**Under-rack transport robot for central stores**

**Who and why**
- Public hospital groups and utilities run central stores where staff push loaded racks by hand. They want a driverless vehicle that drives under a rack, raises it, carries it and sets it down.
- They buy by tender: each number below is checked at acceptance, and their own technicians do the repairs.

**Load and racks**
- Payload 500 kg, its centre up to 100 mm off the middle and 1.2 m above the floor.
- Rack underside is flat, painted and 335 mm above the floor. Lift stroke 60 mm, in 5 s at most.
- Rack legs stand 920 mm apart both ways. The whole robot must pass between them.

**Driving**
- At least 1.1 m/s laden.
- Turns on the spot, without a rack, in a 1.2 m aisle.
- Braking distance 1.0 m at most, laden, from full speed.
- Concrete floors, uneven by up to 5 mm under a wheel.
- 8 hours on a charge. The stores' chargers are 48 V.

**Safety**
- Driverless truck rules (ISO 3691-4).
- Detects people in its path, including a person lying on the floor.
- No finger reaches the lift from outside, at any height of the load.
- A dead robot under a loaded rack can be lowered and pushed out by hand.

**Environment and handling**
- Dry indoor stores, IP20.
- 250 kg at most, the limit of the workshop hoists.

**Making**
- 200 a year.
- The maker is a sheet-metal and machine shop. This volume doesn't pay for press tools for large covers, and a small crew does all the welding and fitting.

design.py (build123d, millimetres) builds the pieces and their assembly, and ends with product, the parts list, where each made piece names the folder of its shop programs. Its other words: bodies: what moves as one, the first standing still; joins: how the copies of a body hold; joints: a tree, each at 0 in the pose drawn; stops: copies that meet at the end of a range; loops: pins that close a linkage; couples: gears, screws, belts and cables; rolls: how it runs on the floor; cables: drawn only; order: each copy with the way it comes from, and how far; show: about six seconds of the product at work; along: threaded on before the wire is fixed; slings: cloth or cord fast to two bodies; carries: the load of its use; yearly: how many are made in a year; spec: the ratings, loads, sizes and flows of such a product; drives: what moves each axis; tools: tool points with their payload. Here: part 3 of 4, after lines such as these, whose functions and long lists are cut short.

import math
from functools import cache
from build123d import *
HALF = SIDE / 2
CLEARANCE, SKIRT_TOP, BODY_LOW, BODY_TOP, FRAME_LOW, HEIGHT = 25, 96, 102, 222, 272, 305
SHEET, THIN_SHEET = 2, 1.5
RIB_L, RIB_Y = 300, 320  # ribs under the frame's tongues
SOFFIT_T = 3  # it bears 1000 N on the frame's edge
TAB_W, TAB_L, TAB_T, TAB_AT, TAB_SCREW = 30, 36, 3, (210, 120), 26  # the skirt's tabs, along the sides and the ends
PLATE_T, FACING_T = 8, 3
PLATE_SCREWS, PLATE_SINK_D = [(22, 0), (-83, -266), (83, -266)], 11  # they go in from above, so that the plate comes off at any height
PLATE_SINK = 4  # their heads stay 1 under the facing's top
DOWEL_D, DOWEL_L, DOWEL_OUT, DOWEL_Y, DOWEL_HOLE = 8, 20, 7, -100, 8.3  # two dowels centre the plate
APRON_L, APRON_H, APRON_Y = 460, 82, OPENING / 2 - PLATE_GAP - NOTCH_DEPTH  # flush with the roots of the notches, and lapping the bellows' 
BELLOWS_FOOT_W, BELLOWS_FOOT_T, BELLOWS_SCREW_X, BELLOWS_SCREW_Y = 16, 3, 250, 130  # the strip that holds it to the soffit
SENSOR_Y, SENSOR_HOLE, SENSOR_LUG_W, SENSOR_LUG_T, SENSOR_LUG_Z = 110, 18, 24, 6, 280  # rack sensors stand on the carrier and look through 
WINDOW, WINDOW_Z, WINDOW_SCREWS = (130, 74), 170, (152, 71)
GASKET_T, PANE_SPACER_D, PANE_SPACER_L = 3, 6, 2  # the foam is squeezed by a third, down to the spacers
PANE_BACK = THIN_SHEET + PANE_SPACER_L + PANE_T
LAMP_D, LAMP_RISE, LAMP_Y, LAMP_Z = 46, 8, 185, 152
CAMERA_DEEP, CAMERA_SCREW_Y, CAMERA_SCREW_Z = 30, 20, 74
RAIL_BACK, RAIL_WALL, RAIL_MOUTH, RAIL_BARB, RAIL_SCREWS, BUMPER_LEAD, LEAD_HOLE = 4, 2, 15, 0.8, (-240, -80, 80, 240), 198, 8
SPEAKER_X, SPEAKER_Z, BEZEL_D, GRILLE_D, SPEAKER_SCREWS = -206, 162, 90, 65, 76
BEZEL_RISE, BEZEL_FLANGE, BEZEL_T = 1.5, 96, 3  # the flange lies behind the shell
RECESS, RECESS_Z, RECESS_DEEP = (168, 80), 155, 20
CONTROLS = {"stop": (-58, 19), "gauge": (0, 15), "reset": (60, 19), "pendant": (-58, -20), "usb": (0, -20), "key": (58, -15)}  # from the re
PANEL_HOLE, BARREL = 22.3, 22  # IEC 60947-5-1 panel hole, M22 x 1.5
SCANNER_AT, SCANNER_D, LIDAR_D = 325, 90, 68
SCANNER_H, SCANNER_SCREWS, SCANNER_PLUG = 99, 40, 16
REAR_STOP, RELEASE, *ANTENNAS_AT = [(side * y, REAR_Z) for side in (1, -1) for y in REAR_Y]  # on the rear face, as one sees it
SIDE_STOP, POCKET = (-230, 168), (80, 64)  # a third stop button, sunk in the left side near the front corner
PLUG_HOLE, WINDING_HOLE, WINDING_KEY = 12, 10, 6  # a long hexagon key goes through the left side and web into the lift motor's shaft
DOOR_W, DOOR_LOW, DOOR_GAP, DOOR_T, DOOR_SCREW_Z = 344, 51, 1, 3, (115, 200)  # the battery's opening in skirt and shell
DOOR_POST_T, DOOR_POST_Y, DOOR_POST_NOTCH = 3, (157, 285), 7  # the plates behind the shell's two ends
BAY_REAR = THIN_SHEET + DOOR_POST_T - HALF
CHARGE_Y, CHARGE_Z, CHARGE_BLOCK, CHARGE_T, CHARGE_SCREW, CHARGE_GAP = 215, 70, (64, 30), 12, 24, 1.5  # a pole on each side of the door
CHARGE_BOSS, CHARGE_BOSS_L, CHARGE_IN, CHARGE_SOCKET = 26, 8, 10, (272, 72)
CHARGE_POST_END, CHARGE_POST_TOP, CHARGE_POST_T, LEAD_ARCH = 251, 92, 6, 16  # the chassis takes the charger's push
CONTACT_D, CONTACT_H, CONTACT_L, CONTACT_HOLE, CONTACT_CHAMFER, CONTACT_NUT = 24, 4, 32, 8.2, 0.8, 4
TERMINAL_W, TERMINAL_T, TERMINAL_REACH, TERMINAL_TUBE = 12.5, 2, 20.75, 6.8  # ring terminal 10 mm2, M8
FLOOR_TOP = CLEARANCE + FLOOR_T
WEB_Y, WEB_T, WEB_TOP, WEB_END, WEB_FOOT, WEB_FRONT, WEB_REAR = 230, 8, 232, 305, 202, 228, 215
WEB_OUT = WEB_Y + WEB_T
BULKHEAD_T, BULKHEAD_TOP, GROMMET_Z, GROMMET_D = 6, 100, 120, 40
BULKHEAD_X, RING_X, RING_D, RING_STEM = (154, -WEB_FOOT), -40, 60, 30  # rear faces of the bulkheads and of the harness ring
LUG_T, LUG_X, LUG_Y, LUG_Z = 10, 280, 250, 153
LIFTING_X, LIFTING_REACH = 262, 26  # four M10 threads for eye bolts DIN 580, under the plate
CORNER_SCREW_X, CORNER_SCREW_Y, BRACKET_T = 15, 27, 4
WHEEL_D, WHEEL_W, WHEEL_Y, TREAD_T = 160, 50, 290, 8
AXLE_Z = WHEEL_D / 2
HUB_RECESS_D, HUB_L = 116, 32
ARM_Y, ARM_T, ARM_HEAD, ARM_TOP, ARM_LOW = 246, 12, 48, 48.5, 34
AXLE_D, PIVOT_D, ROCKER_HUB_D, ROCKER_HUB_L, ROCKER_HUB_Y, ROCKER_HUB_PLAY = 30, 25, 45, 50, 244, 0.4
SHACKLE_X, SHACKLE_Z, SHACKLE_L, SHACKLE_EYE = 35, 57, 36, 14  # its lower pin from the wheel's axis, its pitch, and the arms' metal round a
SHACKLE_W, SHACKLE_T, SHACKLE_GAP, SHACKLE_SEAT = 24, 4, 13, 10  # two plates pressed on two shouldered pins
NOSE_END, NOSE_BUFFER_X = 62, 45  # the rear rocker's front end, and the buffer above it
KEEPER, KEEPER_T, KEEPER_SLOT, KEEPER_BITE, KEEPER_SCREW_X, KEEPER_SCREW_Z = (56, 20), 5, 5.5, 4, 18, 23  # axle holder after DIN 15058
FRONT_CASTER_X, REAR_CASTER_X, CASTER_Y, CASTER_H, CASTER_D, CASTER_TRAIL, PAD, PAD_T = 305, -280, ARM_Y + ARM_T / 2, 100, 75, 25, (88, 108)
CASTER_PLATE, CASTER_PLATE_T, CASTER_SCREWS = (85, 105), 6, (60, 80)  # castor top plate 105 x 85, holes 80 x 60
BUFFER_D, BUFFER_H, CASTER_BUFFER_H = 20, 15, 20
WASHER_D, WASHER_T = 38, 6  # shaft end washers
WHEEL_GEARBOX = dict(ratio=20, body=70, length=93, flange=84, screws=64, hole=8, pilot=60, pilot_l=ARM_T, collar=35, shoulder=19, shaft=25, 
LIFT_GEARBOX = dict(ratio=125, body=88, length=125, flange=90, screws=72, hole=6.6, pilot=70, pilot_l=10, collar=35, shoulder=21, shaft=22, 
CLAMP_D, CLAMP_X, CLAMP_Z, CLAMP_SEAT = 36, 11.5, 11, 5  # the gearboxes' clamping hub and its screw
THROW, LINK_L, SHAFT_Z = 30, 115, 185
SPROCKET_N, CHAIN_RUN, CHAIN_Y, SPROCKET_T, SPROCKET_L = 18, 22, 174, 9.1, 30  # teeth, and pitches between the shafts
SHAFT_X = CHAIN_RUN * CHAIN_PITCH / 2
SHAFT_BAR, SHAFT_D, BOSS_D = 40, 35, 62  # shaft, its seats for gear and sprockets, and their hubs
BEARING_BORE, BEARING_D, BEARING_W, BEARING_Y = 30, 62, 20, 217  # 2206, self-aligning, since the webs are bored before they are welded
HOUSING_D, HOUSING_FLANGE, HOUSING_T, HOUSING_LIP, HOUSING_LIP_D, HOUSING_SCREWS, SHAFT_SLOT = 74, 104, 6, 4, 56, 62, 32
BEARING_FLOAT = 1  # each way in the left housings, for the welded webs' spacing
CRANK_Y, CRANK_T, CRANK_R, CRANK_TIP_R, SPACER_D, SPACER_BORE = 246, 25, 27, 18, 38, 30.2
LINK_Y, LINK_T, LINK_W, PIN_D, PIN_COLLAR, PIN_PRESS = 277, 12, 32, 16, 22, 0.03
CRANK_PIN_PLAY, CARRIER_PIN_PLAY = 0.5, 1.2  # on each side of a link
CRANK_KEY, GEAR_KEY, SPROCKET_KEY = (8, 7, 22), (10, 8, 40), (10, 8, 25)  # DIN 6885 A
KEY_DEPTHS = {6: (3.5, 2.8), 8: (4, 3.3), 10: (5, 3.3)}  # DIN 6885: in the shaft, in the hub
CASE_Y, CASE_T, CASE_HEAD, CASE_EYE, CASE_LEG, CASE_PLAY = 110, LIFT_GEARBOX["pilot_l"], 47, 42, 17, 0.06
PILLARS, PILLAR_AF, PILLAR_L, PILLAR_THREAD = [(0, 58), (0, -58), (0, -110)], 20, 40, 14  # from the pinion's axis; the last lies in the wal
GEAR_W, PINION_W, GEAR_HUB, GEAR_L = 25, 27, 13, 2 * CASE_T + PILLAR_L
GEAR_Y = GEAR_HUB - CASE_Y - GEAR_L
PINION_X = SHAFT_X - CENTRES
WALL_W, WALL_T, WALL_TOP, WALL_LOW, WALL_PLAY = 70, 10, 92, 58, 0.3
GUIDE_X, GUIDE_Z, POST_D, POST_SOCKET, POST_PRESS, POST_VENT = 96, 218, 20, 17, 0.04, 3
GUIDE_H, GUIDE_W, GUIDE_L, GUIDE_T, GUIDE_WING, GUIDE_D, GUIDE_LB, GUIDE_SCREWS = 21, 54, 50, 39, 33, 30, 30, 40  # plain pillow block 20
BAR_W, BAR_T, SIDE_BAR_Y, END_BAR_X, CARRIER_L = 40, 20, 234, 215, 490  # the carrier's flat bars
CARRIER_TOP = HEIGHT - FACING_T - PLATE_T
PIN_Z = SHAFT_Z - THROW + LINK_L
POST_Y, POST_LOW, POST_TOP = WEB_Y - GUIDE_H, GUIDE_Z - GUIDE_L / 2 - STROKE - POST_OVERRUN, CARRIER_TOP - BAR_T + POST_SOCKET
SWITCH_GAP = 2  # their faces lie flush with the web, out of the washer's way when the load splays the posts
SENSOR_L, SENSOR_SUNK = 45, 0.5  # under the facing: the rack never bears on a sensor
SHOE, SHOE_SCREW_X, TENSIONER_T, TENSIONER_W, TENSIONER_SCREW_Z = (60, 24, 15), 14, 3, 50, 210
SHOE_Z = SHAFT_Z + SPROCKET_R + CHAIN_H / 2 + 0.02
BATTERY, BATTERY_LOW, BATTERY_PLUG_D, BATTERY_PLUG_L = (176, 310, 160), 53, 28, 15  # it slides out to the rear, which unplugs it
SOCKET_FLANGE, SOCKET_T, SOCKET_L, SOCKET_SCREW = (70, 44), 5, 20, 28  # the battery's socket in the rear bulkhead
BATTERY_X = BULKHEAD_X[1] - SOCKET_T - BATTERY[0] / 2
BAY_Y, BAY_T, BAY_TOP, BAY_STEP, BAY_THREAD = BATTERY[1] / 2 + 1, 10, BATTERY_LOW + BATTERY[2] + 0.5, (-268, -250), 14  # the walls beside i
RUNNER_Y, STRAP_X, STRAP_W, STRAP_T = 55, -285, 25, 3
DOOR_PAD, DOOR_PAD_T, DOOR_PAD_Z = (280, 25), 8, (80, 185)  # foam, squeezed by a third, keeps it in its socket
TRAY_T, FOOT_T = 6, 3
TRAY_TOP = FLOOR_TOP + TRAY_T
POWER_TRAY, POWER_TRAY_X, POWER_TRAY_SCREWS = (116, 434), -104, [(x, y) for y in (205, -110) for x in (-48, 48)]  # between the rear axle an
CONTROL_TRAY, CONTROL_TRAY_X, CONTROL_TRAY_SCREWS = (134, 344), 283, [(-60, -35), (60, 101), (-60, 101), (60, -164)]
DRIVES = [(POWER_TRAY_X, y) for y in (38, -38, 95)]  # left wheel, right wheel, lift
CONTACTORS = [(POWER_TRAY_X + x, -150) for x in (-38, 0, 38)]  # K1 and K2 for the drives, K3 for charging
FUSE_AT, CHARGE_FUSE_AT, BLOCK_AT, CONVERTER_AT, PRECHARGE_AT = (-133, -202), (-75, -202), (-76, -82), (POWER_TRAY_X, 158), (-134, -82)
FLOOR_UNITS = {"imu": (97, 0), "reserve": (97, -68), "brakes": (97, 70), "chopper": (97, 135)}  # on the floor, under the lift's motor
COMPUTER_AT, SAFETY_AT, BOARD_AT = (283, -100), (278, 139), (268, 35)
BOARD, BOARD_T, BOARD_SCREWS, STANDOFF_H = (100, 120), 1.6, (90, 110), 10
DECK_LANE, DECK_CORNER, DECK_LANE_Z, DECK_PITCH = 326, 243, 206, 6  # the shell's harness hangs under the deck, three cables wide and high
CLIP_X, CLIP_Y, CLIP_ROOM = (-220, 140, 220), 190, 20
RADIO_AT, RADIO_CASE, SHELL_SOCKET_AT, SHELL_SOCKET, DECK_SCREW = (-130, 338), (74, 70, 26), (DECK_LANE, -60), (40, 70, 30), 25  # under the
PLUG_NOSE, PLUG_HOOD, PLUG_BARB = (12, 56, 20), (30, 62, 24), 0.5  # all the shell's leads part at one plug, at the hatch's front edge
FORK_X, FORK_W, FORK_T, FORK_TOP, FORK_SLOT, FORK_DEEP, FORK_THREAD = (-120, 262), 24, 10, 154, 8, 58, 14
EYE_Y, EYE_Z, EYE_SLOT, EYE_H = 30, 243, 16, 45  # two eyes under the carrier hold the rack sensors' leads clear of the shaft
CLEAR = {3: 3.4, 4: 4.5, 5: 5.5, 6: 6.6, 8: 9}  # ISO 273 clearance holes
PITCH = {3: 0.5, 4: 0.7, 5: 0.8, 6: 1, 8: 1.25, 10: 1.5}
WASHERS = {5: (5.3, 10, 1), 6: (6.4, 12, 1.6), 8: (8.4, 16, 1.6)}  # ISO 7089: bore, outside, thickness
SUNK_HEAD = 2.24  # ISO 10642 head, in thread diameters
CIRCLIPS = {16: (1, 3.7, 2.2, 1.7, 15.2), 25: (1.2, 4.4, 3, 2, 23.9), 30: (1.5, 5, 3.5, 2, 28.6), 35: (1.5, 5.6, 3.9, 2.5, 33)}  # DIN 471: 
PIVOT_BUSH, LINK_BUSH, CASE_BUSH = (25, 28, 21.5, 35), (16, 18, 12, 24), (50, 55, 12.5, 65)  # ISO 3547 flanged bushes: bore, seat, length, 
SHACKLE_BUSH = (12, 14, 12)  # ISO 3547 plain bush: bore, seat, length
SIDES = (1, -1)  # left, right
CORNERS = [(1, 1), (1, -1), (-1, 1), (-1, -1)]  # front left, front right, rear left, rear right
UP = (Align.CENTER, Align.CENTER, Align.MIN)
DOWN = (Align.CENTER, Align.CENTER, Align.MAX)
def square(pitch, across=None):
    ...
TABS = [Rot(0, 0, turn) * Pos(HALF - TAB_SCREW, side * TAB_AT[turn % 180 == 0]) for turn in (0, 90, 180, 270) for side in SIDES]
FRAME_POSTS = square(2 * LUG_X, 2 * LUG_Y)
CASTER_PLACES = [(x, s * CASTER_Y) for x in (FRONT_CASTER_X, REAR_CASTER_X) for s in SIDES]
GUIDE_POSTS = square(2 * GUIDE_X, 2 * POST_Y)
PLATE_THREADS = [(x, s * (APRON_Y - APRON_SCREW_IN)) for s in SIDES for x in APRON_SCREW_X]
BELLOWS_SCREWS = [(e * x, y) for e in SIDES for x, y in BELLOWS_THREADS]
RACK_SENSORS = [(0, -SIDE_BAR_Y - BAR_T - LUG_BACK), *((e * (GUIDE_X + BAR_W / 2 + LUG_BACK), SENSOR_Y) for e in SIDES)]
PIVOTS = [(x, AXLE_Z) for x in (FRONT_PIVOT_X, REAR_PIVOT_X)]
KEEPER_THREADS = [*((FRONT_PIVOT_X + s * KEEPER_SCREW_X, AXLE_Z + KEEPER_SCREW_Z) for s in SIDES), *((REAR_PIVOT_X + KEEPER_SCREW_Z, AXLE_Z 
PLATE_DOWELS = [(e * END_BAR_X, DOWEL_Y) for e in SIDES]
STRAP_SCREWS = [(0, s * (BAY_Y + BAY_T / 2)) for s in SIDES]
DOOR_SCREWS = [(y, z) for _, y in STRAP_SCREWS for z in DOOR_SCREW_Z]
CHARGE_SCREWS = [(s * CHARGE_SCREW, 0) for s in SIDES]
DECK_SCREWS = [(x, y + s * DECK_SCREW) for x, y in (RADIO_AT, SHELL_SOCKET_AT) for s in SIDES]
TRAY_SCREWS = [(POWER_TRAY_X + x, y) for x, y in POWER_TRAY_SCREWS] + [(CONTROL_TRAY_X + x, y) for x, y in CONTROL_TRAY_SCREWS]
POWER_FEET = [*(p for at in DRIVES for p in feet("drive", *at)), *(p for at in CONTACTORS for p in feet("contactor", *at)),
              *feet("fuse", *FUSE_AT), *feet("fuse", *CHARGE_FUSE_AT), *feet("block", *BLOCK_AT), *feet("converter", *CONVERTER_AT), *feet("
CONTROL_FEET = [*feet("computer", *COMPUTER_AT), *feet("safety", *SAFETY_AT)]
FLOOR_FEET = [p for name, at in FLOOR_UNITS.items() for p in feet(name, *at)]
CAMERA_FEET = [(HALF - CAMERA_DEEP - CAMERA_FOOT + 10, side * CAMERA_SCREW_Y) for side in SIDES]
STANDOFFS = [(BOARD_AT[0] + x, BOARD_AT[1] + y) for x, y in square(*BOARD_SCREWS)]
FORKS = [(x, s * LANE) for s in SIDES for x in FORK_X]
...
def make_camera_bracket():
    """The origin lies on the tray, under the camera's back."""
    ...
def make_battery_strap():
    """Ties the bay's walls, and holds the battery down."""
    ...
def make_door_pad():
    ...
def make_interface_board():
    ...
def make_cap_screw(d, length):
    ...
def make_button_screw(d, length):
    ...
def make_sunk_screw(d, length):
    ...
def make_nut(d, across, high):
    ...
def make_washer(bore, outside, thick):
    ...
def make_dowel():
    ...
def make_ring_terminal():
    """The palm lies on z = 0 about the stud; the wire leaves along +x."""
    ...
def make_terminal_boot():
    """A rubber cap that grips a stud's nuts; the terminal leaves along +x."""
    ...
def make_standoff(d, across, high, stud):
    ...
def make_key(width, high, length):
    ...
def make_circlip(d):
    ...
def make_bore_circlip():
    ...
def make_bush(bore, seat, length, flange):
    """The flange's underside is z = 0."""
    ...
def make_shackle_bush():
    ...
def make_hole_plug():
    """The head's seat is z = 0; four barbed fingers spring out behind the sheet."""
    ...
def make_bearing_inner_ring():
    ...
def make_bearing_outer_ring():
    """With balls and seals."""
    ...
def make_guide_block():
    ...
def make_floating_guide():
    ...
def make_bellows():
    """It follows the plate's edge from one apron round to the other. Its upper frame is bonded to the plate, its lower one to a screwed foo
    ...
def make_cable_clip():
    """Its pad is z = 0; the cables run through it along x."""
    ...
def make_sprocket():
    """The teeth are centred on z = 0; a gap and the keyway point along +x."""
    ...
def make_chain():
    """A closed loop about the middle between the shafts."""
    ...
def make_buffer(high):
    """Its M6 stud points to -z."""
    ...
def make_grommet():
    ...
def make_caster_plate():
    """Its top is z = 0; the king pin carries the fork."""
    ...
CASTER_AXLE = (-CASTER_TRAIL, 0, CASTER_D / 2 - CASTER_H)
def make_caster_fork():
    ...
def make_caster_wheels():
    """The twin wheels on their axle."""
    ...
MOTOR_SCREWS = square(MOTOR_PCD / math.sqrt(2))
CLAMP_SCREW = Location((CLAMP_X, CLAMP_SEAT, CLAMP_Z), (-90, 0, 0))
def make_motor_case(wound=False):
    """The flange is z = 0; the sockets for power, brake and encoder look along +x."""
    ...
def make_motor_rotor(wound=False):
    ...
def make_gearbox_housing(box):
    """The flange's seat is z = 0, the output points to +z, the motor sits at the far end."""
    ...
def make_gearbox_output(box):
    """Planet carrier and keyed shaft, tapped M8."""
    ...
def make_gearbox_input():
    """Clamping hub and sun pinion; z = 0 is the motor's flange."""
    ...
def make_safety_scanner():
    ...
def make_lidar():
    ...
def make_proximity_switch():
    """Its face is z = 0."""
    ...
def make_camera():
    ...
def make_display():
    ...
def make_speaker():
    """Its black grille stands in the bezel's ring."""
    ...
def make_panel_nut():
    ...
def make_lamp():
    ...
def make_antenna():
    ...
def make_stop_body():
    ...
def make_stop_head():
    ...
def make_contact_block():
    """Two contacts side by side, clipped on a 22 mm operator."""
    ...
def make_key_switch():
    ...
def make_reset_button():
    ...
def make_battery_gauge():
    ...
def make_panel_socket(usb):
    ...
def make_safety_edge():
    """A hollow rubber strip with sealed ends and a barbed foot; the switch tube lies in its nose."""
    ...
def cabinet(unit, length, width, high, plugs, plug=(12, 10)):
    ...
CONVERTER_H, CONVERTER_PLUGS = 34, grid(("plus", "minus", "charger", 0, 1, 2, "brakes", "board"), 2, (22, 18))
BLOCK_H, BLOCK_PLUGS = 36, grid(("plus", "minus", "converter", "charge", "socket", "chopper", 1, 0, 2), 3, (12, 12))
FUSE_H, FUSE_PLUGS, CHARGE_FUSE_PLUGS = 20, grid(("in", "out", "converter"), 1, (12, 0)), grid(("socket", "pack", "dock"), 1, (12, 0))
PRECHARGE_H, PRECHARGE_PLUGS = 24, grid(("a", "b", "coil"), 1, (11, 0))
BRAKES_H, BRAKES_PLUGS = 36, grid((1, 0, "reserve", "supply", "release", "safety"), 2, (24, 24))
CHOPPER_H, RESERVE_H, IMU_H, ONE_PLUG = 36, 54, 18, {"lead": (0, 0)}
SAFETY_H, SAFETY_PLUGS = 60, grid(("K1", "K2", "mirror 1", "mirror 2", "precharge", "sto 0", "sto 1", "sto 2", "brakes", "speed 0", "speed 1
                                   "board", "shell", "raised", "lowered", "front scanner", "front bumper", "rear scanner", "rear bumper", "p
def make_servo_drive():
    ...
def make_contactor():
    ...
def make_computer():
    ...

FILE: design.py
def make_battery():
    """Its plug looks forward; the handle is sunk in its rear face."""
    length, width, high = BATTERY
    with BuildPart() as battery:
        Box(length, width, high, align=UP)
        fillet(battery.edges(), 4)
        with Locations(Location((length / 2, 0, GROMMET_Z - BATTERY_LOW), (0, 90, 0))):
            Cylinder(BATTERY_PLUG_D / 2, BATTERY_PLUG_L, align=UP)  # minus, the load's and the charger's plus, CAN and the key's contact
        with Locations((-length / 2, 0, high / 2)):
            Box(50, 120, 60, mode=Mode.SUBTRACT)
            Box(8, 120, 14, align=(Align.MIN, Align.CENTER, Align.CENTER))
    return battery.part


def make_battery_socket():
    """z = 0 is the face that stops the battery; its insert floats, and a cone leads the plug in."""
    mouth = BATTERY_PLUG_D / 2 + 0.3
    with BuildPart() as receptacle:
        with BuildSketch():
            RectangleRounded(*SOCKET_FLANGE, 5)
        extrude(amount=-SOCKET_T)
        Cylinder(GROMMET_D / 2 - 0.2, SOCKET_T + SOCKET_L, align=DOWN)
        Hole(mouth, BATTERY_PLUG_L + 1)
        Cone(mouth, mouth + 2, 4, align=DOWN, mode=Mode.SUBTRACT)
        with Locations((SOCKET_SCREW, 0), (-SOCKET_SCREW, 0)):
            CounterSinkHole(CLEAR[4] / 2, SUNK_HEAD * 4 / 2, SOCKET_T, 90)
    return receptacle.part


def under_deck(size):
    """A case that hangs from z = 0 by two M4 inserts."""
    with BuildPart() as case:
        Box(*size, align=DOWN)
        fillet(case.edges().filter_by(Axis.Z), 2)
        with Locations((0, DECK_SCREW), (0, -DECK_SCREW)):
            Hole(2, 4.5)
    return case.part


def make_radio():
    return under_deck(RADIO_CASE)


def plug_nose(play):
    """In plan, from the socket's mouth along +x, with a barb on each side."""
    length, half = PLUG_NOSE[0] + play, PLUG_NOSE[1] / 2 + play
    with BuildSketch() as nose:
        Polygon((0, 0), (length, 0), (length, half - 1), (length - 1, half), (length - 3, half), (4, half + PLUG_BARB), (4, half), (0, half), align=None)
        mirror(about=Plane.XZ)
    return nose.sketch


PLUG_SEAT = Pos(-SHELL_SOCKET[0] / 2, 0, -SHELL_SOCKET[2] / 2)


def make_shell_socket():
    with BuildPart() as receptacle:
        add(under_deck(SHELL_SOCKET))
        extrude(PLUG_SEAT * plug_nose(0.1), PLUG_NOSE[2] / 2 + 0.1, both=True, mode=Mode.SUBTRACT)
    return receptacle.part


def make_shell_plug():
    with BuildPart() as plug:
        Box(*PLUG_HOOD, align=(Align.MAX, Align.CENTER, Align.CENTER))
        fillet(plug.edges().filter_by(Axis.X), 3)
        extrude(plug_nose(0), PLUG_NOSE[2] / 2, both=True)
    return plug.part


# ---- Places
def outward(side, x, y, z):
    """A round piece whose +z looks out to that side, y from the middle; its +x is up."""
    return Plane((x, side * y, z), (0, 0, 1), (0, side, 0)).location


def upright(y, thickness, side=1, x=0, z=0):
    """A plate drawn in x and z that reaches from y outward on that side."""
    return Plane.XZ.offset(-(y + thickness) if side > 0 else y).location * Pos(x, z)


def on_wall(turn, u, z, inward=0):
    return wall(turn).location * Pos(u, z, -inward)


def on_panel(control, inward=0):
    return on_wall(0, 0, RECESS_Z, RECESS_DEEP + inward) * Pos(*CONTROLS[control])


def key_seat(d, key, z):
    return Plane((d / 2 - KEY_DEPTHS[key[0]][0], 0, z), (0, 0, 1), (1, 0, 0)).location


OVER = Rot(180, 0, 0)
WHEEL_BOXES = [outward(s, 0, ARM_Y, AXLE_Z) for s in SIDES]
LIFT_BOX = outward(-1, PINION_X, CASE_Y, SHAFT_Z)
INPUTS = [*(p * Pos(0, 0, -WHEEL_GEARBOX["length"]) for p in WHEEL_BOXES), LIFT_BOX * Pos(0, 0, -LIFT_GEARBOX["length"])]
MOTORS = [*INPUTS[:2], INPUTS[2] * Rot(0, 0, 90)]
ROCKER_HUBS = [outward(s, x, ROCKER_HUB_Y, z) for x, z in PIVOTS for s in SIDES]
SHACKLES = [outward(s, SHACKLE_X, ARM_Y + ARM_T / 2, AXLE_Z + SHACKLE_Z) for s in SIDES]
NOSE_LUGS = [Pos(NOSE_BUFFER_X, s * LUG_Y, BODY_TOP - SHEET - LUG_T) for s in SIDES]
WHEELS = [outward(s, 0, WHEEL_Y - WHEEL_W / 2, AXLE_Z) for s in SIDES]
PINION = LIFT_BOX * Pos(0, 0, LIFT_GEARBOX["shoulder"])
SHAFTS = [outward(1, e * SHAFT_X, 0, SHAFT_Z) for e in SIDES]
CASTERS = [Pos(x, y, CASTER_H) for x, y in CASTER_PLACES]
GUIDES = [Plane((e * GUIDE_X, s * WEB_Y, GUIDE_Z), (1, 0, 0), (0, -s, 0)).location for e, s in CORNERS]
END_WASHERS = [*(p * Pos(0, 0, HUB_L) for p in WHEELS), PINION * Pos(0, 0, PINION_W), *(Pos(x, y, POST_LOW) * OVER for x, y in GUIDE_POSTS)]
SCANNERS = [Pos(e * SCANNER_AT, s * SCANNER_AT, SCANNER_Z) for e, s in CORNERS]
BUMPERS = [on_wall(turn, 0, BUMPER_Z) for turn in (90, 270)]
LAMPS = [on_wall(90, s * LAMP_Y, LAMP_Z) for s in SIDES]
ANTENNAS = [on_wall(270, *at) for at in ANTENNAS_AT]
STOPS = [on_panel("stop"), on_wall(270, *REAR_STOP), on_wall(180, *SIDE_STOP, RECESS_DEEP + SHEET)]
REAR_WALL = THIN_SHEET + DOOR_POST_T
CONTACTS = [on_wall(270, -s * CHARGE_Y, CHARGE_Z, CHARGE_IN - CHARGE_T) for s in SIDES]
TERMINALS = [p * Pos(0, 0, -CHARGE_T - CHARGE_BOSS_L - CONTACT_NUT) * OVER * Rot(0, 0, -90) for p in CONTACTS]
BATTERY_SOCKET = on_wall(270, 0, GROMMET_Z, HALF + BULKHEAD_X[1] - SOCKET_T)
DOOR = on_wall(270, 0, 0, THIN_SHEET)
PILLAR_PLACES = [outward(-1, PINION_X + x, CASE_Y + CASE_T, SHAFT_Z + z) for x, z in PILLARS]
UNDER_DECK = Pos(0, 0, BODY_TOP - SHEET)

SHELL_PLUG = UNDER_DECK * Pos(*SHELL_SOCKET_AT) * PLUG_SEAT
CLIPS = [UNDER_DECK * p for s in SIDES for p in (*(Pos(x, s * DECK_LANE) for x in CLIP_X), Pos(DECK_LANE, s * CLIP_Y) * Rot(0, 0, 90))]
SWITCHES = [outward(1, x, POST_Y + WASHER_D / 2 + SWITCH_GAP, z) * OVER for x, z in WEB_SWITCHES]
SENSOR_TOP = HEIGHT - FACING_T - SENSOR_SUNK
EYES = (GUIDE_X, END_BAR_X)
BOARD_Z = TRAY_TOP + STANDOFF_H


def at_cranks(y, z=SHAFT_Z):
    return [outward(s, e * SHAFT_X, y, z) for e, s in CORNERS]


def many(place_list, piece):
    return [place * piece for place in place_list]


def on_tray(*points):
    return [Pos(x, y, TRAY_TOP) for x, y in points]


if __name__ == "__main__":
    assembly = Compound(children=[
        Pos(0, 0, CLEARANCE) * make_floor(),  # Floor-1
        *many([upright(WEB_Y, WEB_T, s) for s in SIDES], make_web()),  # Web
        *many([Plane.YZ.offset(x).location for x in BULKHEAD_X], make_bulkhead()),  # Bulkhead
        Plane.YZ.offset(RING_X).location * make_harness_ring(),  # Harness ring-1
        upright(CASE_Y + (GEAR_L - WALL_T) / 2, WALL_T, -1, PINION_X) * make_motor_wall(),  # Motor wall-1
        *many([upright(BAY_Y, BAY_T, s) for s in SIDES], make_bay_wall()),  # Bay wall
        *many([upright(RUNNER_Y, BAY_T, s) for s in SIDES], make_battery_runner()),  # Battery runner
        *many([Plane((CHARGE_IN - HALF + CHARGE_POST_T * (s < 0), s * CHARGE_Y, CHARGE_Z), (0, s, 0), (s, 0, 0)).location for s in SIDES], make_charge_post()),  # Charge post
        *many([Pos(e * LIFTING_X, s * (WEB_Y - LIFTING_REACH), BODY_TOP - SHEET - LUG_T) * Rot(0, 0, 90 + 90 * s) for e, s in CORNERS], make_lifting_lug()),  # Lifting lug
        *many(CASTERS, make_caster_pad()),  # Caster pad
        *many([*(p * Rot(0, 0, 90 - 90 * s) for p, s in zip(NOSE_LUGS, SIDES)), *(Pos(x, y, BODY_TOP - SHEET - LUG_T) * Rot(0, 0, 180 * (y < 0)) for x, y in FRAME_POSTS)], make_lug()),  # Lug
        *many([Pos(x, y, LUG_Z) * Rot(0, 0, 180 * (y < 0)) for x, y in FRAME_POSTS], make_corner_lug()),  # Corner lug
        *many([Plane.YZ.offset(x).location * Pos(0, GROMMET_Z) for x in (BULKHEAD_X[0], RING_X)], make_grommet()),  # Grommet
        *many([p * OVER for p in NOSE_LUGS], make_buffer(BUFFER_H)),  # Buffer
        *many([Pos(LUG_X, s * LUG_Y, LUG_Z) * OVER for s in SIDES], make_buffer(CASTER_BUFFER_H)),  # Front buffer
        *many([Pos(-LUG_X, s * LUG_Y, LUG_Z) * OVER for s in SIDES], make_buffer(CASTER_BUFFER_H)),  # Rear buffer
        *many([outward(1, x, 0, z) * Rot(0, 0, turn) for (x, z), turn in zip(PIVOTS, (0, 90))], make_pivot_axle()),  # Pivot axle
        *many([upright(WEB_Y - KEEPER_T, KEEPER_T, -1, *at) * Rot(0, 0, turn) for at, turn in zip(PIVOTS, (0, -90))], make_axle_keeper()),  # Axle keeper
        *many([outward(1, x, KEEPER_T - WEB_Y, z) for x, z in KEEPER_THREADS], make_cap_screw(6, 12)),  # Keeper screw

        upright(ARM_Y, ARM_T, 1, 0, AXLE_Z) * make_left_rocker_arm(),  # Left rocker arm-1
        upright(ARM_Y, ARM_T, -1, 0, AXLE_Z) * make_right_rocker_arm(),  # Right rocker arm-1
        *many([upright(ARM_Y, ARM_T, s, 0, AXLE_Z) for s in SIDES], make_rear_rocker_arm()),  # Rear rocker arm
        *many(ROCKER_HUBS, make_rocker_hub()),  # Rocker hub
        *many([p * end for p in ROCKER_HUBS for end in (OVER, Pos(0, 0, ROCKER_HUB_L))], make_bush(*PIVOT_BUSH)),  # Pivot bush
        *many([p * Pos(0, 0, PIVOT_CLIP_Y - ROCKER_HUB_Y) for p in ROCKER_HUBS], make_circlip(PIVOT_D)),  # Pivot circlip
        *many([p * Pos(up, 0) for up in (0, SHACKLE_L) for p in SHACKLES], make_shackle_bush()),  # Shackle bush
        *many([p * Pos(up, 0) for p in SHACKLES for up in (0, SHACKLE_L)], make_shackle_pin()),  # Shackle pin
        *many([p * side * Pos(SHACKLE_L / 2, 0, SHACKLE_GAP / 2) for p in SHACKLES for side in (OVER, Pos())], make_shackle_plate()),  # Shackle plate
        *many(WHEEL_BOXES, make_gearbox_housing(WHEEL_GEARBOX)),  # Wheel gearbox housing
        *many(WHEEL_BOXES, make_gearbox_output(WHEEL_GEARBOX)),  # Wheel gearbox output
        *many(INPUTS[:2], make_gearbox_input()),  # Wheel gearbox input
        *many([p * Pos(x, y, ARM_T) for p in WHEEL_BOXES for x, y in square(WHEEL_GEARBOX["screws"])], make_sunk_screw(8, 20)),  # Wheel gearbox screw
        *many(MOTORS[:2], make_motor_case()),  # Servo motor case
        *many(MOTORS[:2], make_motor_rotor()),  # Servo motor rotor
        MOTORS[2] * make_motor_case(wound=True),  # Lift motor case-1
        MOTORS[2] * make_motor_rotor(wound=True),  # Lift motor rotor-1
        *many([p * Pos(x, y, -8) * OVER for p in MOTORS for x, y in MOTOR_SCREWS], make_cap_screw(5, 16)),  # Motor screw
        *many([p * CLAMP_SCREW for p in INPUTS], make_cap_screw(4, 12)),  # Clamping screw
        *many([p * key_seat(WHEEL_GEARBOX["shaft"], WHEEL_GEARBOX["key"], WHEEL_GEARBOX["shaft_l"] / 2) for p in WHEELS], make_key(*WHEEL_GEARBOX["key"])),  # Wheel key
        *many(WHEELS, make_wheel_hub()),  # Wheel hub
        *many(WHEELS, make_wheel_tread()),  # Wheel tread
        *many(END_WASHERS, make_end_washer()),  # End washer
        *many([p * Pos(0, 0, WASHER_T) for p in END_WASHERS], make_sunk_screw(8, 20)),  # End screw
        *many(CASTERS, make_caster_plate()),  # Caster plate
        *many(CASTERS, make_caster_fork()),  # Caster fork
        *many([p * Pos(*CASTER_AXLE) * Rot(90, 0, 0) for p in CASTERS], make_caster_wheels()),  # Caster wheels
        *many([p * Pos(x, y, -CASTER_PLATE_T) * OVER for p in CASTERS for x, y in square(*CASTER_SCREWS)], make_cap_screw(8, 16)),  # Caster screw

        SHAFTS[0] * make_front_shaft(),  # Front shaft-1
        SHAFTS[1] * make_rear_shaft(),  # Rear shaft-1
        SHAFTS[0] * key_seat(*shaft_keys(True)[3]) * make_key(*GEAR_KEY),  # Gear key-1
        SHAFTS[0] * Pos(0, 0, GEAR_Y) * make_gear(),  # Gear-1
        *many([p * key_seat(*shaft_keys(False)[2]) for p in SHAFTS], make_key(*SPROCKET_KEY)),  # Sprocket key
        *many([p * Pos(0, 0, CHAIN_Y) for p in SHAFTS], make_sprocket()),  # Sprocket
        *many([*(outward(1, e * SHAFT_X, SPROCKET_SEAT[1], SHAFT_Z) for e in SIDES), outward(-1, SHAFT_X, GEAR_SEAT[1], SHAFT_Z)], make_circlip(SHAFT_D)),  # Hub circlip
        Plane.XZ.offset(-CHAIN_Y).location * Pos(0, SHAFT_Z) * make_chain(),  # Chain-1
        Pos(0, WEB_Y, SHOE_Z + SHOE[2]) * make_tensioner_bracket(),  # Tensioner bracket-1
        upright(CHAIN_Y - SHOE[1] / 2, SHOE[1], 1, 0, SHOE_Z) * make_tensioner_shoe(),  # Tensioner shoe-1
        *many([Pos(s * SHOE_SCREW_X, CHAIN_Y, SHOE_Z + SHOE[2] + TENSIONER_T) for s in SIDES], make_cap_screw(4, 12)),  # Shoe screw
        *many([outward(1, s * SHOE_SCREW_X, WEB_Y - TENSIONER_T, TENSIONER_SCREW_Z) * OVER for s in SIDES], make_cap_screw(6, 10)),  # Tensioner screw
        *many(at_cranks(WEB_OUT)[1::2], make_bearing_housing()),  # Bearing housing
        *many(at_cranks(WEB_OUT)[::2], make_floating_housing()),  # Floating housing
        *many(at_cranks(BEARING_Y), make_bearing_inner_ring()),  # Bearing inner ring
        *many(at_cranks(BEARING_Y), make_bearing_outer_ring()),  # Bearing outer ring
        *many([outward(s, e * SHAFT_X, BEARING_Y + BEARING_W + BEARING_FLOAT * (s > 0), SHAFT_Z) for e, s in CORNERS], make_bore_circlip()),  # Bearing circlip
        *many([p * Pos(x, y) for p in at_cranks(WEB_OUT + HOUSING_T) for x, y in square(HOUSING_SCREWS)], make_sunk_screw(5, 12)),  # Housing screw
        *many(at_cranks(BEARING_Y + BEARING_W), make_spacer_ring()),  # Spacer ring
        *many([p * key_seat(*keyway) for p in SHAFTS for keyway in shaft_keys(False)[:2]], make_key(*CRANK_KEY)),  # Crank key
        *many(at_cranks(CRANK_Y), make_crank()),  # Crank
        *many(at_cranks(CRANK_Y + CRANK_T), make_circlip(BEARING_BORE)),  # Crank circlip
        *many(at_cranks(CRANK_PIN[0], SHAFT_Z - THROW), make_crank_pin()),  # Crank pin
        *many(at_cranks(LINK_Y, SHAFT_Z - THROW), make_link()),  # Link
        *many([p * Pos(x, 0) * OVER for p in at_cranks(LINK_Y, SHAFT_Z - THROW) for x in (0, LINK_L)], make_bush(*LINK_BUSH)),  # Link bush
        *many([p for z, play in ((SHAFT_Z - THROW, CRANK_PIN_PLAY), (PIN_Z, CARRIER_PIN_PLAY)) for p in at_cranks(LINK_Y + LINK_T + play, z)], make_circlip(PIN_D)),  # Link circlip
        *many([upright(y, CASE_T, -1, PINION_X, SHAFT_Z) for y in (CASE_Y, CASE_Y + CASE_T + PILLAR_L)], make_motor_plate()),  # Motor plate
        *many([outward(-1, SHAFT_X, CASE_Y + CASE_T, SHAFT_Z) * end for end in (Pos(), Pos(0, 0, PILLAR_L) * OVER)], make_bush(*CASE_BUSH)),  # Case bush
        *many(PILLAR_PLACES, make_case_pillar()),  # Case pillar
        *many([p * end for end in (Pos(0, 0, -CASE_T) * OVER, Pos(0, 0, PILLAR_L + CASE_T)) for p in PILLAR_PLACES], make_cap_screw(8, 20)),  # Motor plate screw
        LIFT_BOX * make_gearbox_housing(LIFT_GEARBOX),  # Lift gearbox housing-1
        LIFT_BOX * make_gearbox_output(LIFT_GEARBOX),  # Lift gearbox output-1
        INPUTS[2] * make_gearbox_input(),  # Lift gearbox input-1
        *many([LIFT_BOX * Pos(x, y, -10) * OVER for x, y in square(LIFT_GEARBOX["screws"])], make_cap_screw(6, 20)),  # Lift gearbox screw
        PINION * key_seat(LIFT_GEARBOX["shaft"], LIFT_GEARBOX["key"], LIFT_GEARBOX["shaft_l"] / 2) * make_key(*LIFT_GEARBOX["key"]),  # Pinion key-1
        PINION * make_pinion(),  # Pinion-1
        *many(GUIDES[1::2], make_guide_block()),  # Guide block
        *many(GUIDES[::2], make_floating_guide()),  # Floating guide
        *many([p * Pos(x, y, -WEB_T) * OVER for p in GUIDES for x, y in square(GUIDE_SCREWS)], make_cap_screw(6, 16)),  # Guide screw
        *many(SWITCHES, make_proximity_switch()),  # Lift switch
        *many([*(outward(1, x, WEB_OUT, z) for x, z in WEB_SWITCHES), *(Pos(x, y, SENSOR_LUG_Z) * OVER for x, y in RACK_SENSORS)], make_nut(12, 17, 4)),  # Sensor nut

        *many([upright(SIDE_BAR_Y, BAR_T, s, 0, CARRIER_TOP) for s in SIDES], make_side_bar()),  # Side bar
        *many([Pos(e * GUIDE_X, 0, CARRIER_TOP - BAR_T) * Rot(0, 0, 90) for e in SIDES], make_post_bar()),  # Post bar
        *many([Pos(e * END_BAR_X, 0, CARRIER_TOP - BAR_T) * Rot(0, 0, 90) for e in SIDES], make_end_bar()),  # End bar
        *many(at_cranks(CARRIER_PIN[0], PIN_Z), make_carrier_pin()),  # Carrier pin
        *many([Pos(x, y, POST_LOW) for x, y in GUIDE_POSTS], make_guide_post()),  # Guide post
        *many([Pos(x, y, CARRIER_TOP + DOWEL_OUT - DOWEL_L) for x, y in PLATE_DOWELS], make_dowel()),  # Dowel
        Pos(0, 0, CARRIER_TOP - BAR_T) * make_centre_bar(),  # Centre bar-1
        *many([Pos(x, y, CARRIER_TOP - LUG_T) * Rot(0, 0, 180) for x, y in PLATE_SCREWS[1:]], make_lug()),  # Plate lug
        *many([Pos(*at, SENSOR_LUG_Z) * Rot(0, 0, turn) for at, turn in zip(RACK_SENSORS, (180, -90, 90))], make_sensor_lug()),  # Sensor lug
        Pos(0, 0, CARRIER_TOP) * make_jacking_plate(),  # Jacking plate-1
        *many([Rot(0, 0, turn) * Pos(0, APRON_Y, CARRIER_TOP) for turn in (0, 180)], make_apron()),  # Apron
        *many([Rot(0, 0, turn) * Pos(0, 0, FRAME_LOW + SOFFIT_T) for turn in (0, 180)], make_bellows_foot()),  # Bellows foot
        *many([Pos(x, y, FRAME_LOW) * OVER for x, y in BELLOWS_SCREWS], make_button_screw(4, 6)),  # Bellows screw
        *many([Rot(0, 0, turn) * Pos(0, 0, FRAME_LOW + SOFFIT_T + BELLOWS_FOOT_T) for turn in (0, 180)], make_bellows()),  # Bellows
        *many([Pos(x, y, CARRIER_TOP - SHEET) * OVER for x, y in PLATE_THREADS], make_cap_screw(5, 8)),  # Foot screw
        *many([Pos(x, y, CARRIER_TOP + PLATE_T - PLATE_SINK) for x, y in PLATE_SCREWS], make_cap_screw(6, 12)),  # Plate screw
        *many([Plane.YZ.offset(x - FORK_T / 2).location * Pos(EYE_Y, CARRIER_TOP - BAR_T) for x in EYES], make_cable_eye()),  # Cable eye
        *many([Pos(x, EYE_Y, CARRIER_TOP) for x in EYES], make_sunk_screw(5, 30)),  # Eye screw
        Pos(0, 0, HEIGHT - FACING_T) * make_plate_facing(),  # Plate facing-1
        *many([Pos(x, y, SENSOR_TOP) for x, y in RACK_SENSORS], make_proximity_switch()),  # Rack sensor

        Pos(POWER_TRAY_X, 0, FLOOR_TOP) * make_power_tray(),  # Power tray-1
        Pos(CONTROL_TRAY_X, 0, FLOOR_TOP) * make_control_tray(),  # Control tray-1
        *many(on_tray(*TRAY_SCREWS), make_cap_screw(5, 12)),  # Tray screw
        *many(on_tray(*DRIVES), make_servo_drive()),  # Servo drive
        *many(on_tray(*CONTACTORS), make_contactor()),  # Contactor
        Pos(*FUSE_AT, TRAY_TOP) * cabinet("fuse", 36, 28, FUSE_H, FUSE_PLUGS.values(), (9, 9)),  # Main fuse-1
        Pos(*CHARGE_FUSE_AT, TRAY_TOP) * cabinet("fuse", 36, 28, FUSE_H, CHARGE_FUSE_PLUGS.values(), (9, 9)),  # Charge fuse-1
        Pos(*BLOCK_AT, TRAY_TOP) * cabinet("block", 38, 38, BLOCK_H, BLOCK_PLUGS.values(), (9, 9)),  # Bus block-1
        Pos(*CONVERTER_AT, TRAY_TOP) * cabinet("converter", 92, 62, CONVERTER_H, CONVERTER_PLUGS.values()),  # Converter-1
        Pos(*PRECHARGE_AT, TRAY_TOP) * cabinet("precharge", 34, 28, PRECHARGE_H, PRECHARGE_PLUGS.values(), (8, 8)),  # Precharge relay-1
        Pos(*COMPUTER_AT, TRAY_TOP) * make_computer(),  # Navigation computer-1
        Pos(*SAFETY_AT, TRAY_TOP) * cabinet("safety", 100, 64, SAFETY_H, SAFETY_PLUGS.values()),  # Safety controller-1
        Pos(*FLOOR_UNITS["imu"], FLOOR_TOP) * cabinet("imu", 38, 36, IMU_H, ONE_PLUG.values()),  # Inertial sensor-1
        Pos(*FLOOR_UNITS["reserve"], FLOOR_TOP) * cabinet("reserve", 80, 54, RESERVE_H, ONE_PLUG.values()),  # Reserve battery-1
        Pos(*FLOOR_UNITS["brakes"], FLOOR_TOP) * cabinet("brakes", 80, 50, BRAKES_H, BRAKES_PLUGS.values()),  # Brake relay-1
        Pos(*FLOOR_UNITS["chopper"], FLOOR_TOP) * cabinet("chopper", 80, 56, CHOPPER_H, ONE_PLUG.values()),  # Brake chopper-1
        *many([*(Pos(x, y, TRAY_TOP + FOOT_T) for x, y in POWER_FEET + CONTROL_FEET + CAMERA_FEET), *(Pos(x, y, FLOOR_TOP + FOOT_T) for x, y in FLOOR_FEET)], make_cap_screw(4, 8)),  # Unit screw
        *many(on_tray(*STANDOFFS), make_standoff(3, 5.5, STANDOFF_H, 5)),  # Board standoff
        Pos(*BOARD_AT, BOARD_Z) * make_interface_board(),  # Interface board-1
        *many([Pos(x, y, BOARD_Z + BOARD_T) for x, y in STANDOFFS], make_cap_screw(3, 6)),  # Board screw
        Pos(HALF - CAMERA_DEEP, 0, TRAY_TOP) * make_camera_bracket(),  # Camera bracket-1
        on_wall(90, 0, CAMERA_SCREW_Z) * make_camera(),  # Depth camera-1
        *many([on_wall(90, s * CAMERA_SCREW_Y, CAMERA_SCREW_Z, CAMERA_DEEP + FOOT_T) * OVER for s in SIDES], make_cap_screw(4, 8)),  # Camera screw
        *many([Plane.YZ.offset(x - FORK_T / 2).location * Pos(y, FLOOR_TOP) for x, y in FORKS], make_harness_fork()),  # Harness fork
        *many([Pos(x, y, CLEARANCE) * OVER for x, y in FORKS], make_sunk_screw(5, 16)),  # Fork screw
        BATTERY_SOCKET * make_battery_socket(),  # Battery socket-1
        *many([BATTERY_SOCKET * Pos(s * SOCKET_SCREW, 0) for s in SIDES], make_sunk_screw(4, 10)),  # Socket screw
        Pos(BATTERY_X, 0, BATTERY_LOW) * make_battery(),  # Battery-1
        Pos(STRAP_X, 0, BAY_TOP) * make_battery_strap(),  # Battery strap-1
        *many([Pos(STRAP_X, y, BAY_TOP + STRAP_T) for _, y in STRAP_SCREWS], make_cap_screw(5, 10)),  # Strap screw
        DOOR * make_battery_door(),  # Battery door-1
        *many([DOOR * Pos(0, z, -DOOR_PAD_T) for z in DOOR_PAD_Z], make_door_pad()),  # Door pad
        *many([DOOR * Pos(u, z, DOOR_T) for u, z in DOOR_SCREWS], make_button_screw(5, 16)),  # Door screw
        *many([p * (Pos(0, 0, -BRACKET_T) if e == s else OVER) * Rot(0, 0, 90 - 90 * e) for p, (e, s) in zip(SCANNERS, CORNERS)], make_scanner_bracket()),  # Scanner bracket
        *many([Pos(x + e * CORNER_SCREW_X, y + math.copysign(CORNER_SCREW_Y, y), SCANNER_Z) for x, y in FRAME_POSTS for e in SIDES], make_cap_screw(6, 12)),  # Bracket screw
        *many(SCANNERS[1:3], make_safety_scanner()),  # Safety scanner
        *many(SCANNERS[::3], make_lidar()),  # Lidar
        *many([p * Pos(x, y, -BRACKET_T) * OVER for p in SCANNERS for x, y in square(SCANNER_SCREWS)], make_cap_screw(5, 12)),  # Scanner screw

        Pos(0, 0, CLEARANCE) * make_skirt(),  # Skirt-1
        Pos(0, 0, SKIRT_TOP - SHEET) * make_skirt_ledge(),  # Skirt ledge-1
        *many([Pos(0, 0, FLOOR_TOP) * p for p in TABS], make_skirt_tab()),  # Skirt tab
        *many([Pos(0, 0, FLOOR_TOP + TAB_T) * p for p in TABS], make_washer(*WASHERS[5])),  # Skirt washer
        *many([Pos(0, 0, FLOOR_TOP + TAB_T + WASHERS[5][2]) * p for p in TABS], make_cap_screw(5, 10)),  # Skirt screw
        *many(BUMPERS, make_bumper_rail()),  # Bumper rail
        *many([p * Pos(u, 0, -SHEET) * OVER for p in BUMPERS for u in RAIL_SCREWS], make_button_screw(4, 6)),  # Rail screw
        *many(BUMPERS, make_safety_edge()),  # Safety edge
        *many([p * OVER for p in CONTACTS], make_charge_block()),  # Charge block

        *many([p * Pos(*at) for p in CONTACTS for at in CHARGE_SCREWS], make_button_screw(4, 20)),  # Charge block screw
        *many(CONTACTS, make_charge_contact()),  # Charge contact
        *many([p * Pos(0, 0, z) for z in (-CONTACT_NUT, TERMINAL_T) for p in TERMINALS], make_nut(8, 13, CONTACT_NUT)),  # Contact nut
        *many(TERMINALS, make_ring_terminal()),  # Ring terminal
        *many([p * Pos(0, 0, -CONTACT_NUT) for p in TERMINALS], make_terminal_boot()),  # Terminal boot
        on_wall(270, *CHARGE_SOCKET) * make_panel_socket(False),  # Charge socket-1

        Pos(0, 0, BODY_LOW) * make_shell(),  # Shell-1
        Pos(0, 0, BODY_TOP - SHEET) * make_deck(),  # Deck-1
        *many([Pos(s * SCANNER_AT, s * SCANNER_AT, BODY_TOP - 2 * SHEET) * Rot(0, 0, 135 - 90 * s) for s in SIDES], make_lidar_mask()),  # Lidar mask
        Pos(0, 0, BODY_TOP) * make_neck(),  # Neck-1
        *many([Plane((BAY_REAR - DOOR_POST_T * (s > 0), 0, 0), (0, s, 0), (s, 0, 0)).location for s in SIDES], make_door_post()),  # Door post
        *many([Rot(0, 0, turn) * Pos(0, THIN_SHEET - HALF, BODY_LOW) for turn in (0, 90, 180)], make_shell_rib()),  # Shell rib
        STOPS[2] * make_stop_pocket(),  # Stop pocket-1
        on_wall(180, -PINION_X, SHAFT_Z) * make_hole_plug(),  # Hole plug-1
        on_wall(0, 0, RECESS_Z, RECESS_DEEP + SHEET) * make_recess_box(),  # Recess box-1
        on_wall(0, 0, RECESS_Z, RECESS_DEEP + SHEET) * make_control_panel(),  # Control panel-1
        *many(STOPS, make_stop_body()),  # Stop button body
        STOPS[0] * make_stop_head(),  # Pale stop head-1
        *many(STOPS[1:], make_stop_head()),  # Red stop head
        *many(STOPS, make_contact_block()),  # Stop contacts
        on_panel("key") * make_key_switch(),  # Key switch-1
        on_panel("reset") * make_reset_button(),  # Reset button-1
        on_panel("gauge") * make_battery_gauge(),  # Battery gauge-1
        on_panel("pendant") * make_panel_socket(False),  # Pendant socket-1
        on_panel("usb") * make_panel_socket(True),  # USB socket-1
        *many(LAMPS, make_lamp()),  # Lamp
        *many(ANTENNAS, make_antenna()),  # Antenna
        on_wall(270, *RELEASE) * make_key_switch(),  # Brake release-1
        UNDER_DECK * Pos(*RADIO_AT) * make_radio(),  # Radio-1
        UNDER_DECK * Pos(*SHELL_SOCKET_AT) * make_shell_socket(),  # Shell socket-1
        SHELL_PLUG * make_shell_plug(),  # Shell plug-1
        *many([Pos(x, y, BODY_TOP) for x, y in DECK_SCREWS], make_button_screw(4, 6)),  # Deck screw
        *many(CLIPS, make_cable_clip()),  # Cable clip
        *many([*(on_panel(c, SHEET + THIN_SHEET) for c in CONTROLS), *(p * Pos(0, 0, -THIN_SHEET) for p in LAMPS),
               *(on_wall(270, *at, REAR_WALL) for at in (REAR_STOP, *ANTENNAS_AT, RELEASE)), on_wall(270, *CHARGE_SOCKET, SHEET), STOPS[2] * Pos(0, 0, -THIN_SHEET)], make_panel_nut()),  # Panel nut
        on_wall(90, 0, WINDOW_Z, THIN_SHEET + GASKET_T) * make_window_gasket(),  # Window gasket-1
        *many([on_wall(90, u, WINDOW_Z + v, THIN_SHEET + PANE_SPACER_L) for u, v in square(*WINDOW_SCREWS)], make_washer(3.2, PANE_SPACER_D, PANE_SPACER_L)),  # Pane spacer
        on_wall(90, 0, WINDOW_Z, PANE_BACK) * make_window_pane(),  # Window pane-1
        on_wall(90, 0, WINDOW_Z, PANE_BACK) * make_display(),  # Display-1
        *many([on_wall(90, u, WINDOW_Z + v) for u, v in square(*WINDOW_SCREWS)], make_button_screw(3, 12)),  # Window screw
        on_wall(0, SPEAKER_X, SPEAKER_Z, THIN_SHEET + BEZEL_T) * make_speaker_bezel(),  # Speaker bezel-1
        on_wall(0, SPEAKER_X, SPEAKER_Z, THIN_SHEET + BEZEL_T) * make_speaker(),  # Speaker-1
        *many([on_wall(0, SPEAKER_X + u, SPEAKER_Z + v) for u, v in square(SPEAKER_SCREWS)], make_button_screw(3, 10)),  # Speaker screw

        *many([Pos(x, y, BODY_TOP) for x, y in FRAME_POSTS], make_standoff(6, 13, FRAME_LOW - BODY_TOP, 10)),  # Frame post
        Pos(0, 0, FRAME_LOW) * make_frame_soffit(),  # Frame soffit-1
        Pos(0, 0, FRAME_LOW + SOFFIT_T) * make_frame_rim(),  # Frame rim-1
        *many([upright(RIB_Y, SHEET, s, 0, FRAME_LOW + SOFFIT_T) for s in SIDES], make_frame_rib()),  # Frame rib
        Pos(0, 0, HEIGHT - SHEET) * make_frame_top(),  # Frame top-1
        *many([Pos(x, y, FRAME_LOW + SOFFIT_T) for x, y in FRAME_POSTS], make_washer(*WASHERS[6])),  # Frame washer
        *many([Pos(x, y, FRAME_LOW + SOFFIT_T + WASHERS[6][2]) for x, y in FRAME_POSTS], make_cap_screw(6, 12)),  # Frame screw
    ])


# ---- The product
def copies(name, first=1, last=None):
    return [f"{name}-{k}" for k in range(first, (last or first) + 1)]


def nth(name, k, each=1):
    """The copies that belong to the k-th of several like places, from 0."""
    return copies(name, k * each + 1, (k + 1) * each)


def made(material, finish, *names, **more):
    return {name: {"folder": name.lower().replace(" ", "_"), "material": material, "finish": finish, **more} for name in names}


def standard(designation, *names, finish="zinc steel"):
    return {name: {"bought": designation, "finish": finish} for name in names}


def locked(designation, *names, **more):
    """Screws that turn or shake come with a coated thread (DIN 267-28)."""
    return standard(f"{designation} with locking patch", *names, **more)


def unit(sold_as, material, finish, grams, *threads, **more):
    return {"bought": sold_as, "material": material, "finish": finish, "grams": grams, **({"threads": [t for group in threads for t in group]} if threads else {}), **more}


def tapped(d, points, start, end, pitch=None):
    return [{"male": False, "d": d, "pitch": pitch or PITCH[d], "from": [x, y, start], "to": [x, y, end]} for x, y in points]


def threaded(d, start, end, pitch=None):
    return [{"male": True, "d": d, "pitch": pitch or PITCH[d], "from": [0, 0, start], "to": [0, 0, end]}]


def gearbox(name, box, sold_as, grams, *flange_threads):
    end = box["shoulder"] + box["shaft_l"]
    clamp = [{"male": False, "d": 4, "pitch": PITCH[4], "from": [CLAMP_X, -0.5, CLAMP_Z], "to": [CLAMP_X, -10, CLAMP_Z]}]
    return {f"{name} housing": unit(sold_as, "steel", "dark grey paint", 0.65 * grams, tapped(5, MOTOR_SCREWS, -box["length"], 12 - box["length"]), *flange_threads),
            f"{name} output": unit(sold_as, "steel", "steel", 0.31 * grams, tapped(8, AXIS, end, end - 19)),
            f"{name} input": unit(sold_as, "steel", "steel", 130, clamp)}


def key_unit(key):
    return unit("parallel key DIN6885 A {} x {} x {}, steel C45".format(*key), "steel C45", "bright steel", round(math.prod(key) * 0.0073))


def circlip_unit(d, grams):
    thick, *_, groove = CIRCLIPS[d]
    return unit(f"shaft circlip DIN 471 {d} x {thick}, groove {groove} x {thick + 0.1:.1f}", "spring steel", "blackened spring steel", grams, flexible=True)


def bush_unit(bush, grams):
    return unit("flanged composite bush {} x {} x {}, flange {}".format(*bush), "mild steel strip with sintered bronze and PTFE lining", "tin-plated steel", grams)


AXIS, DECK_INSERTS = [(0, 0)], [(0, s * DECK_SCREW) for s in SIDES]
M22 = threaded(BARREL, 0, -14, 1.5)
ORANGE, BLACK, GREY, TEAL, PALE = "#ff5412 paint", "#2b2928 paint", "#55595e paint", "#2fc9bd plastic", "#ececea plastic"
MOTOR = "servo motor 48 V 400 W, 1.27 N m, 3000 rpm, 60 flange, with 24 V spring brake {} N m and absolute safety encoder, sin/cos"
WHEEL_MOTOR, LIFT_MOTOR = MOTOR.format(1), f"{MOTOR.format(1.5)}, and a {WINDING_KEY} mm hexagon socket in its rear shaft end"
CASTER = "twin-wheel swivel castor 75, polyurethane, 100 high, plate 105 x 85, 300 kg"
BEARING = "self-aligning ball bearing 2206-2RS, 30 x 62 x 20"
GUIDE = "self-aligning plain pillow block 20, polymer liner, block 54 x 50 x 39, 4 kN"
STOP = "emergency stop button 22 mm, 30 mm flat head, twist release, 2 NC"
SENSOR = unit("inductive proximity switch M12 x 1, quasi-flush, range 8 mm, 24 V, PNP, with plug", "brass", "#d8d8d4 plastic", 30, threaded(12, 0, -SENSOR_L, 1))

PIECES = {
    **made("structural steel S355", GREY, "Floor", "Left rocker arm", "Right rocker arm", "Rear rocker arm"),
    **made("structural steel S355", "zinc steel", "Shackle plate"),
    **made("mild steel S235", GREY, "Bulkhead", "Motor wall", "Harness ring", "Bay wall", "Battery runner", "Charge post", "Caster pad", "Lug", "Corner lug", "Lifting lug", "Rocker hub"),
    **made("structural steel S355", GREY, "Web", threads=tapped(12, WEB_SWITCHES, 0, WEB_T, 1)),
    **made("mild steel S235", BLACK, "Side bar", "Post bar", "End bar", "Centre bar", "Apron", "Bellows foot", "Battery door"),
    **made("mild steel S235", BLACK, "Plate lug", folder="lug"),
    **made("mild steel S235", BLACK, "Sensor lug", threads=tapped(12, AXIS, 0, SENSOR_LUG_T, 1)),
    **made("mild steel S235", "zinc steel", "Axle keeper", "Link", "Motor plate", "Scanner bracket", "Tensioner bracket", "Camera bracket", "Battery strap"),
    **made("steel C45", "blackened steel", "Wheel hub", "Crank", "Bearing housing", "Floating housing", "Gear"),
    **made("steel C45", "steel", "Front shaft", "Rear shaft"),
    **made("alloy steel 42CrMo4", "steel", "Pivot axle", "Pinion", "Crank pin", "Carrier pin", "Shackle pin"),
    **made("free-cutting steel 11SMnPb30", "zinc steel", "End washer", "Spacer ring", "Case pillar"),
    **made("hardened shaft steel", "steel", "Guide post"),
    **made("TPU", "#b8862b plastic", "Wheel tread"),
    **made("acetal (POM)", "white plastic", "Tensioner shoe", "Harness fork", "Cable eye"),
    **made("phenolic laminate", "black plastic", "Charge block"),
    **made("brass C360", "silver", "Charge contact"),
    **made("aluminium 6061-T6", "black anodised aluminium", "Jacking plate"),
    **made("rubber NBR", "#434445 rubber", "Plate facing"),
    **made("aluminium 5052-H32", "aluminium", "Power tray", "Control tray"),
    **made("aluminium 5052-H32", "#55305f paint", "Control panel"),
    **made("aluminium 6063-T6", BLACK, "Bumper rail"),
    **made("structural steel S355", ORANGE, "Frame soffit"),
    **made("steel DC01", BLACK, "Skirt", "Skirt ledge", "Skirt tab", "Lidar mask"),
    **made("steel DC01", ORANGE, "Shell", "Deck", "Neck", "Recess box", "Stop pocket", "Door post", "Shell rib", "Frame top", "Frame rim", "Frame rib"),
    **made("PC", "#a8926f plastic", "Window pane"),
    **made("foam", "black rubber", "Window gasket", "Door pad"),  # closed-cell EPDM
    **made("PA12", "#7fe8dc paint", "Speaker bezel"),
    **made("FR4", "green", "Interface board"),

    **locked("ISO4762 M8x20", "Motor plate screw"),
    **locked("ISO4762 M8x16", "Caster screw"),
    **locked("ISO4762 M6x20", "Lift gearbox screw"),
    **locked("ISO4762 M6x16", "Guide screw"),
    **locked("ISO4762 M6x12", "Keeper screw", "Bracket screw", "Frame screw", "Plate screw"),
    **locked("ISO4762 M6x10", "Tensioner screw"),
    **locked("ISO4762 M5x16", "Motor screw"),
    **locked("ISO4762 M5x12", "Tray screw", "Scanner screw"),
    **locked("ISO4762 M5x10", "Strap screw", "Skirt screw"),
    **locked("ISO4762 M5x8", "Foot screw"),
    **locked("ISO4762 M4x12", "Clamping screw"),
    **locked("ISO4762 M4x8", "Unit screw", "Camera screw"),
    **locked("ISO10642 M8x20", "End screw", "Wheel gearbox screw"),
    **locked("ISO10642 M5x12", "Housing screw"),
    **locked("ISO7380 M4x6", "Rail screw", "Deck screw", "Bellows screw", finish="blackened steel"),
    **locked("ISO10642 M4x10", "Socket screw"),
    **standard("ISO4762 M4x12", "Shoe screw"),
    **standard("ISO4762 M3x6", "Board screw"),
    **standard("ISO10642 M5x30", "Eye screw"),
    **standard("ISO10642 M5x16", "Fork screw"),
    **standard("ISO7380 M5x16", "Door screw", finish="blackened steel"),
    **locked("ISO7380 M4x20", "Charge block screw", finish="blackened steel"),
    **standard("ISO7380 M3x12", "Window screw", finish="blackened steel"),
    **standard("ISO7380 M3x10", "Speaker screw", finish="#b83c10 paint"),
    **standard("ISO4035 M8", "Contact nut", finish="brass"),
    **standard("ISO7089 M6", "Frame washer"),
    **standard("ISO7089 M5", "Skirt washer"),
    **standard("ISO2338 8x20", "Dowel", finish="steel"),
    "Pane spacer": unit("aluminium round spacer M3 x 2, plain, outside 6", "aluminium", "aluminium", 0.1),
    "Ring terminal": unit("bare ring terminal 10 mm2, M8", "copper, tinned", "tin", 3.4),
    "Sensor nut": unit("lock nut M12 x 1, 17 across flats", "brass", "nickel", 4, tapped(12, AXIS, 0, 4, 1)),
    "Panel nut": unit("ring nut M22 x 1.5", "pa6", "grey plastic", 3, tapped(BARREL, AXIS, 0, -5, 1.5)),
    "Board standoff": unit("hexagon standoff M3 x 10, male-female, brass", "brass", "brass", 2, threaded(3, 0, -5), tapped(3, AXIS, STANDOFF_H, STANDOFF_H - 6)),
    "Frame post": unit("hexagon standoff M6 x 50, male-female, steel", "steel", "zinc steel", 56, threaded(6, 0, -10), tapped(6, AXIS, FRAME_LOW - BODY_TOP, FRAME_LOW - BODY_TOP - 12)),
    "Wheel key": key_unit(WHEEL_GEARBOX["key"]),
    "Pinion key": key_unit(LIFT_GEARBOX["key"]),
    "Gear key": key_unit(GEAR_KEY),
    "Sprocket key": key_unit(SPROCKET_KEY),
    "Crank key": key_unit(CRANK_KEY),
    "Pivot circlip": circlip_unit(PIVOT_D, 1.8),
    "Crank circlip": circlip_unit(BEARING_BORE, 3.3),
    "Hub circlip": circlip_unit(SHAFT_D, 4),
    "Link circlip": circlip_unit(PIN_D, 0.7),
    "Bearing circlip": unit("bore circlip DIN 472 62 x 2, groove 65 x 2.15", "spring steel", "blackened spring steel", 12, flexible=True),
    "Pivot bush": bush_unit(PIVOT_BUSH, 24),
    "Link bush": bush_unit(LINK_BUSH, 6),
    "Case bush": bush_unit(CASE_BUSH, 56),
    "Shackle bush": unit("plain composite bush ISO 3547, {} x {} x {}".format(*SHACKLE_BUSH), "mild steel strip with sintered bronze and PTFE lining", "tin-plated steel", 3.7),
    "Hole plug": unit(f"hole plug {PLUG_HOLE} mm, flat head 15.5, panel 0.8 to 3.2", "pa66", "black plastic", 0.6),
    "Bearing inner ring": unit(BEARING, "bearing steel", "steel", 80),
    "Bearing outer ring": unit(BEARING, "bearing steel", "steel", 180),
    "Guide block": unit(GUIDE, "aluminium", "aluminium", 200, tapped(6, square(GUIDE_SCREWS), 0, 12)),
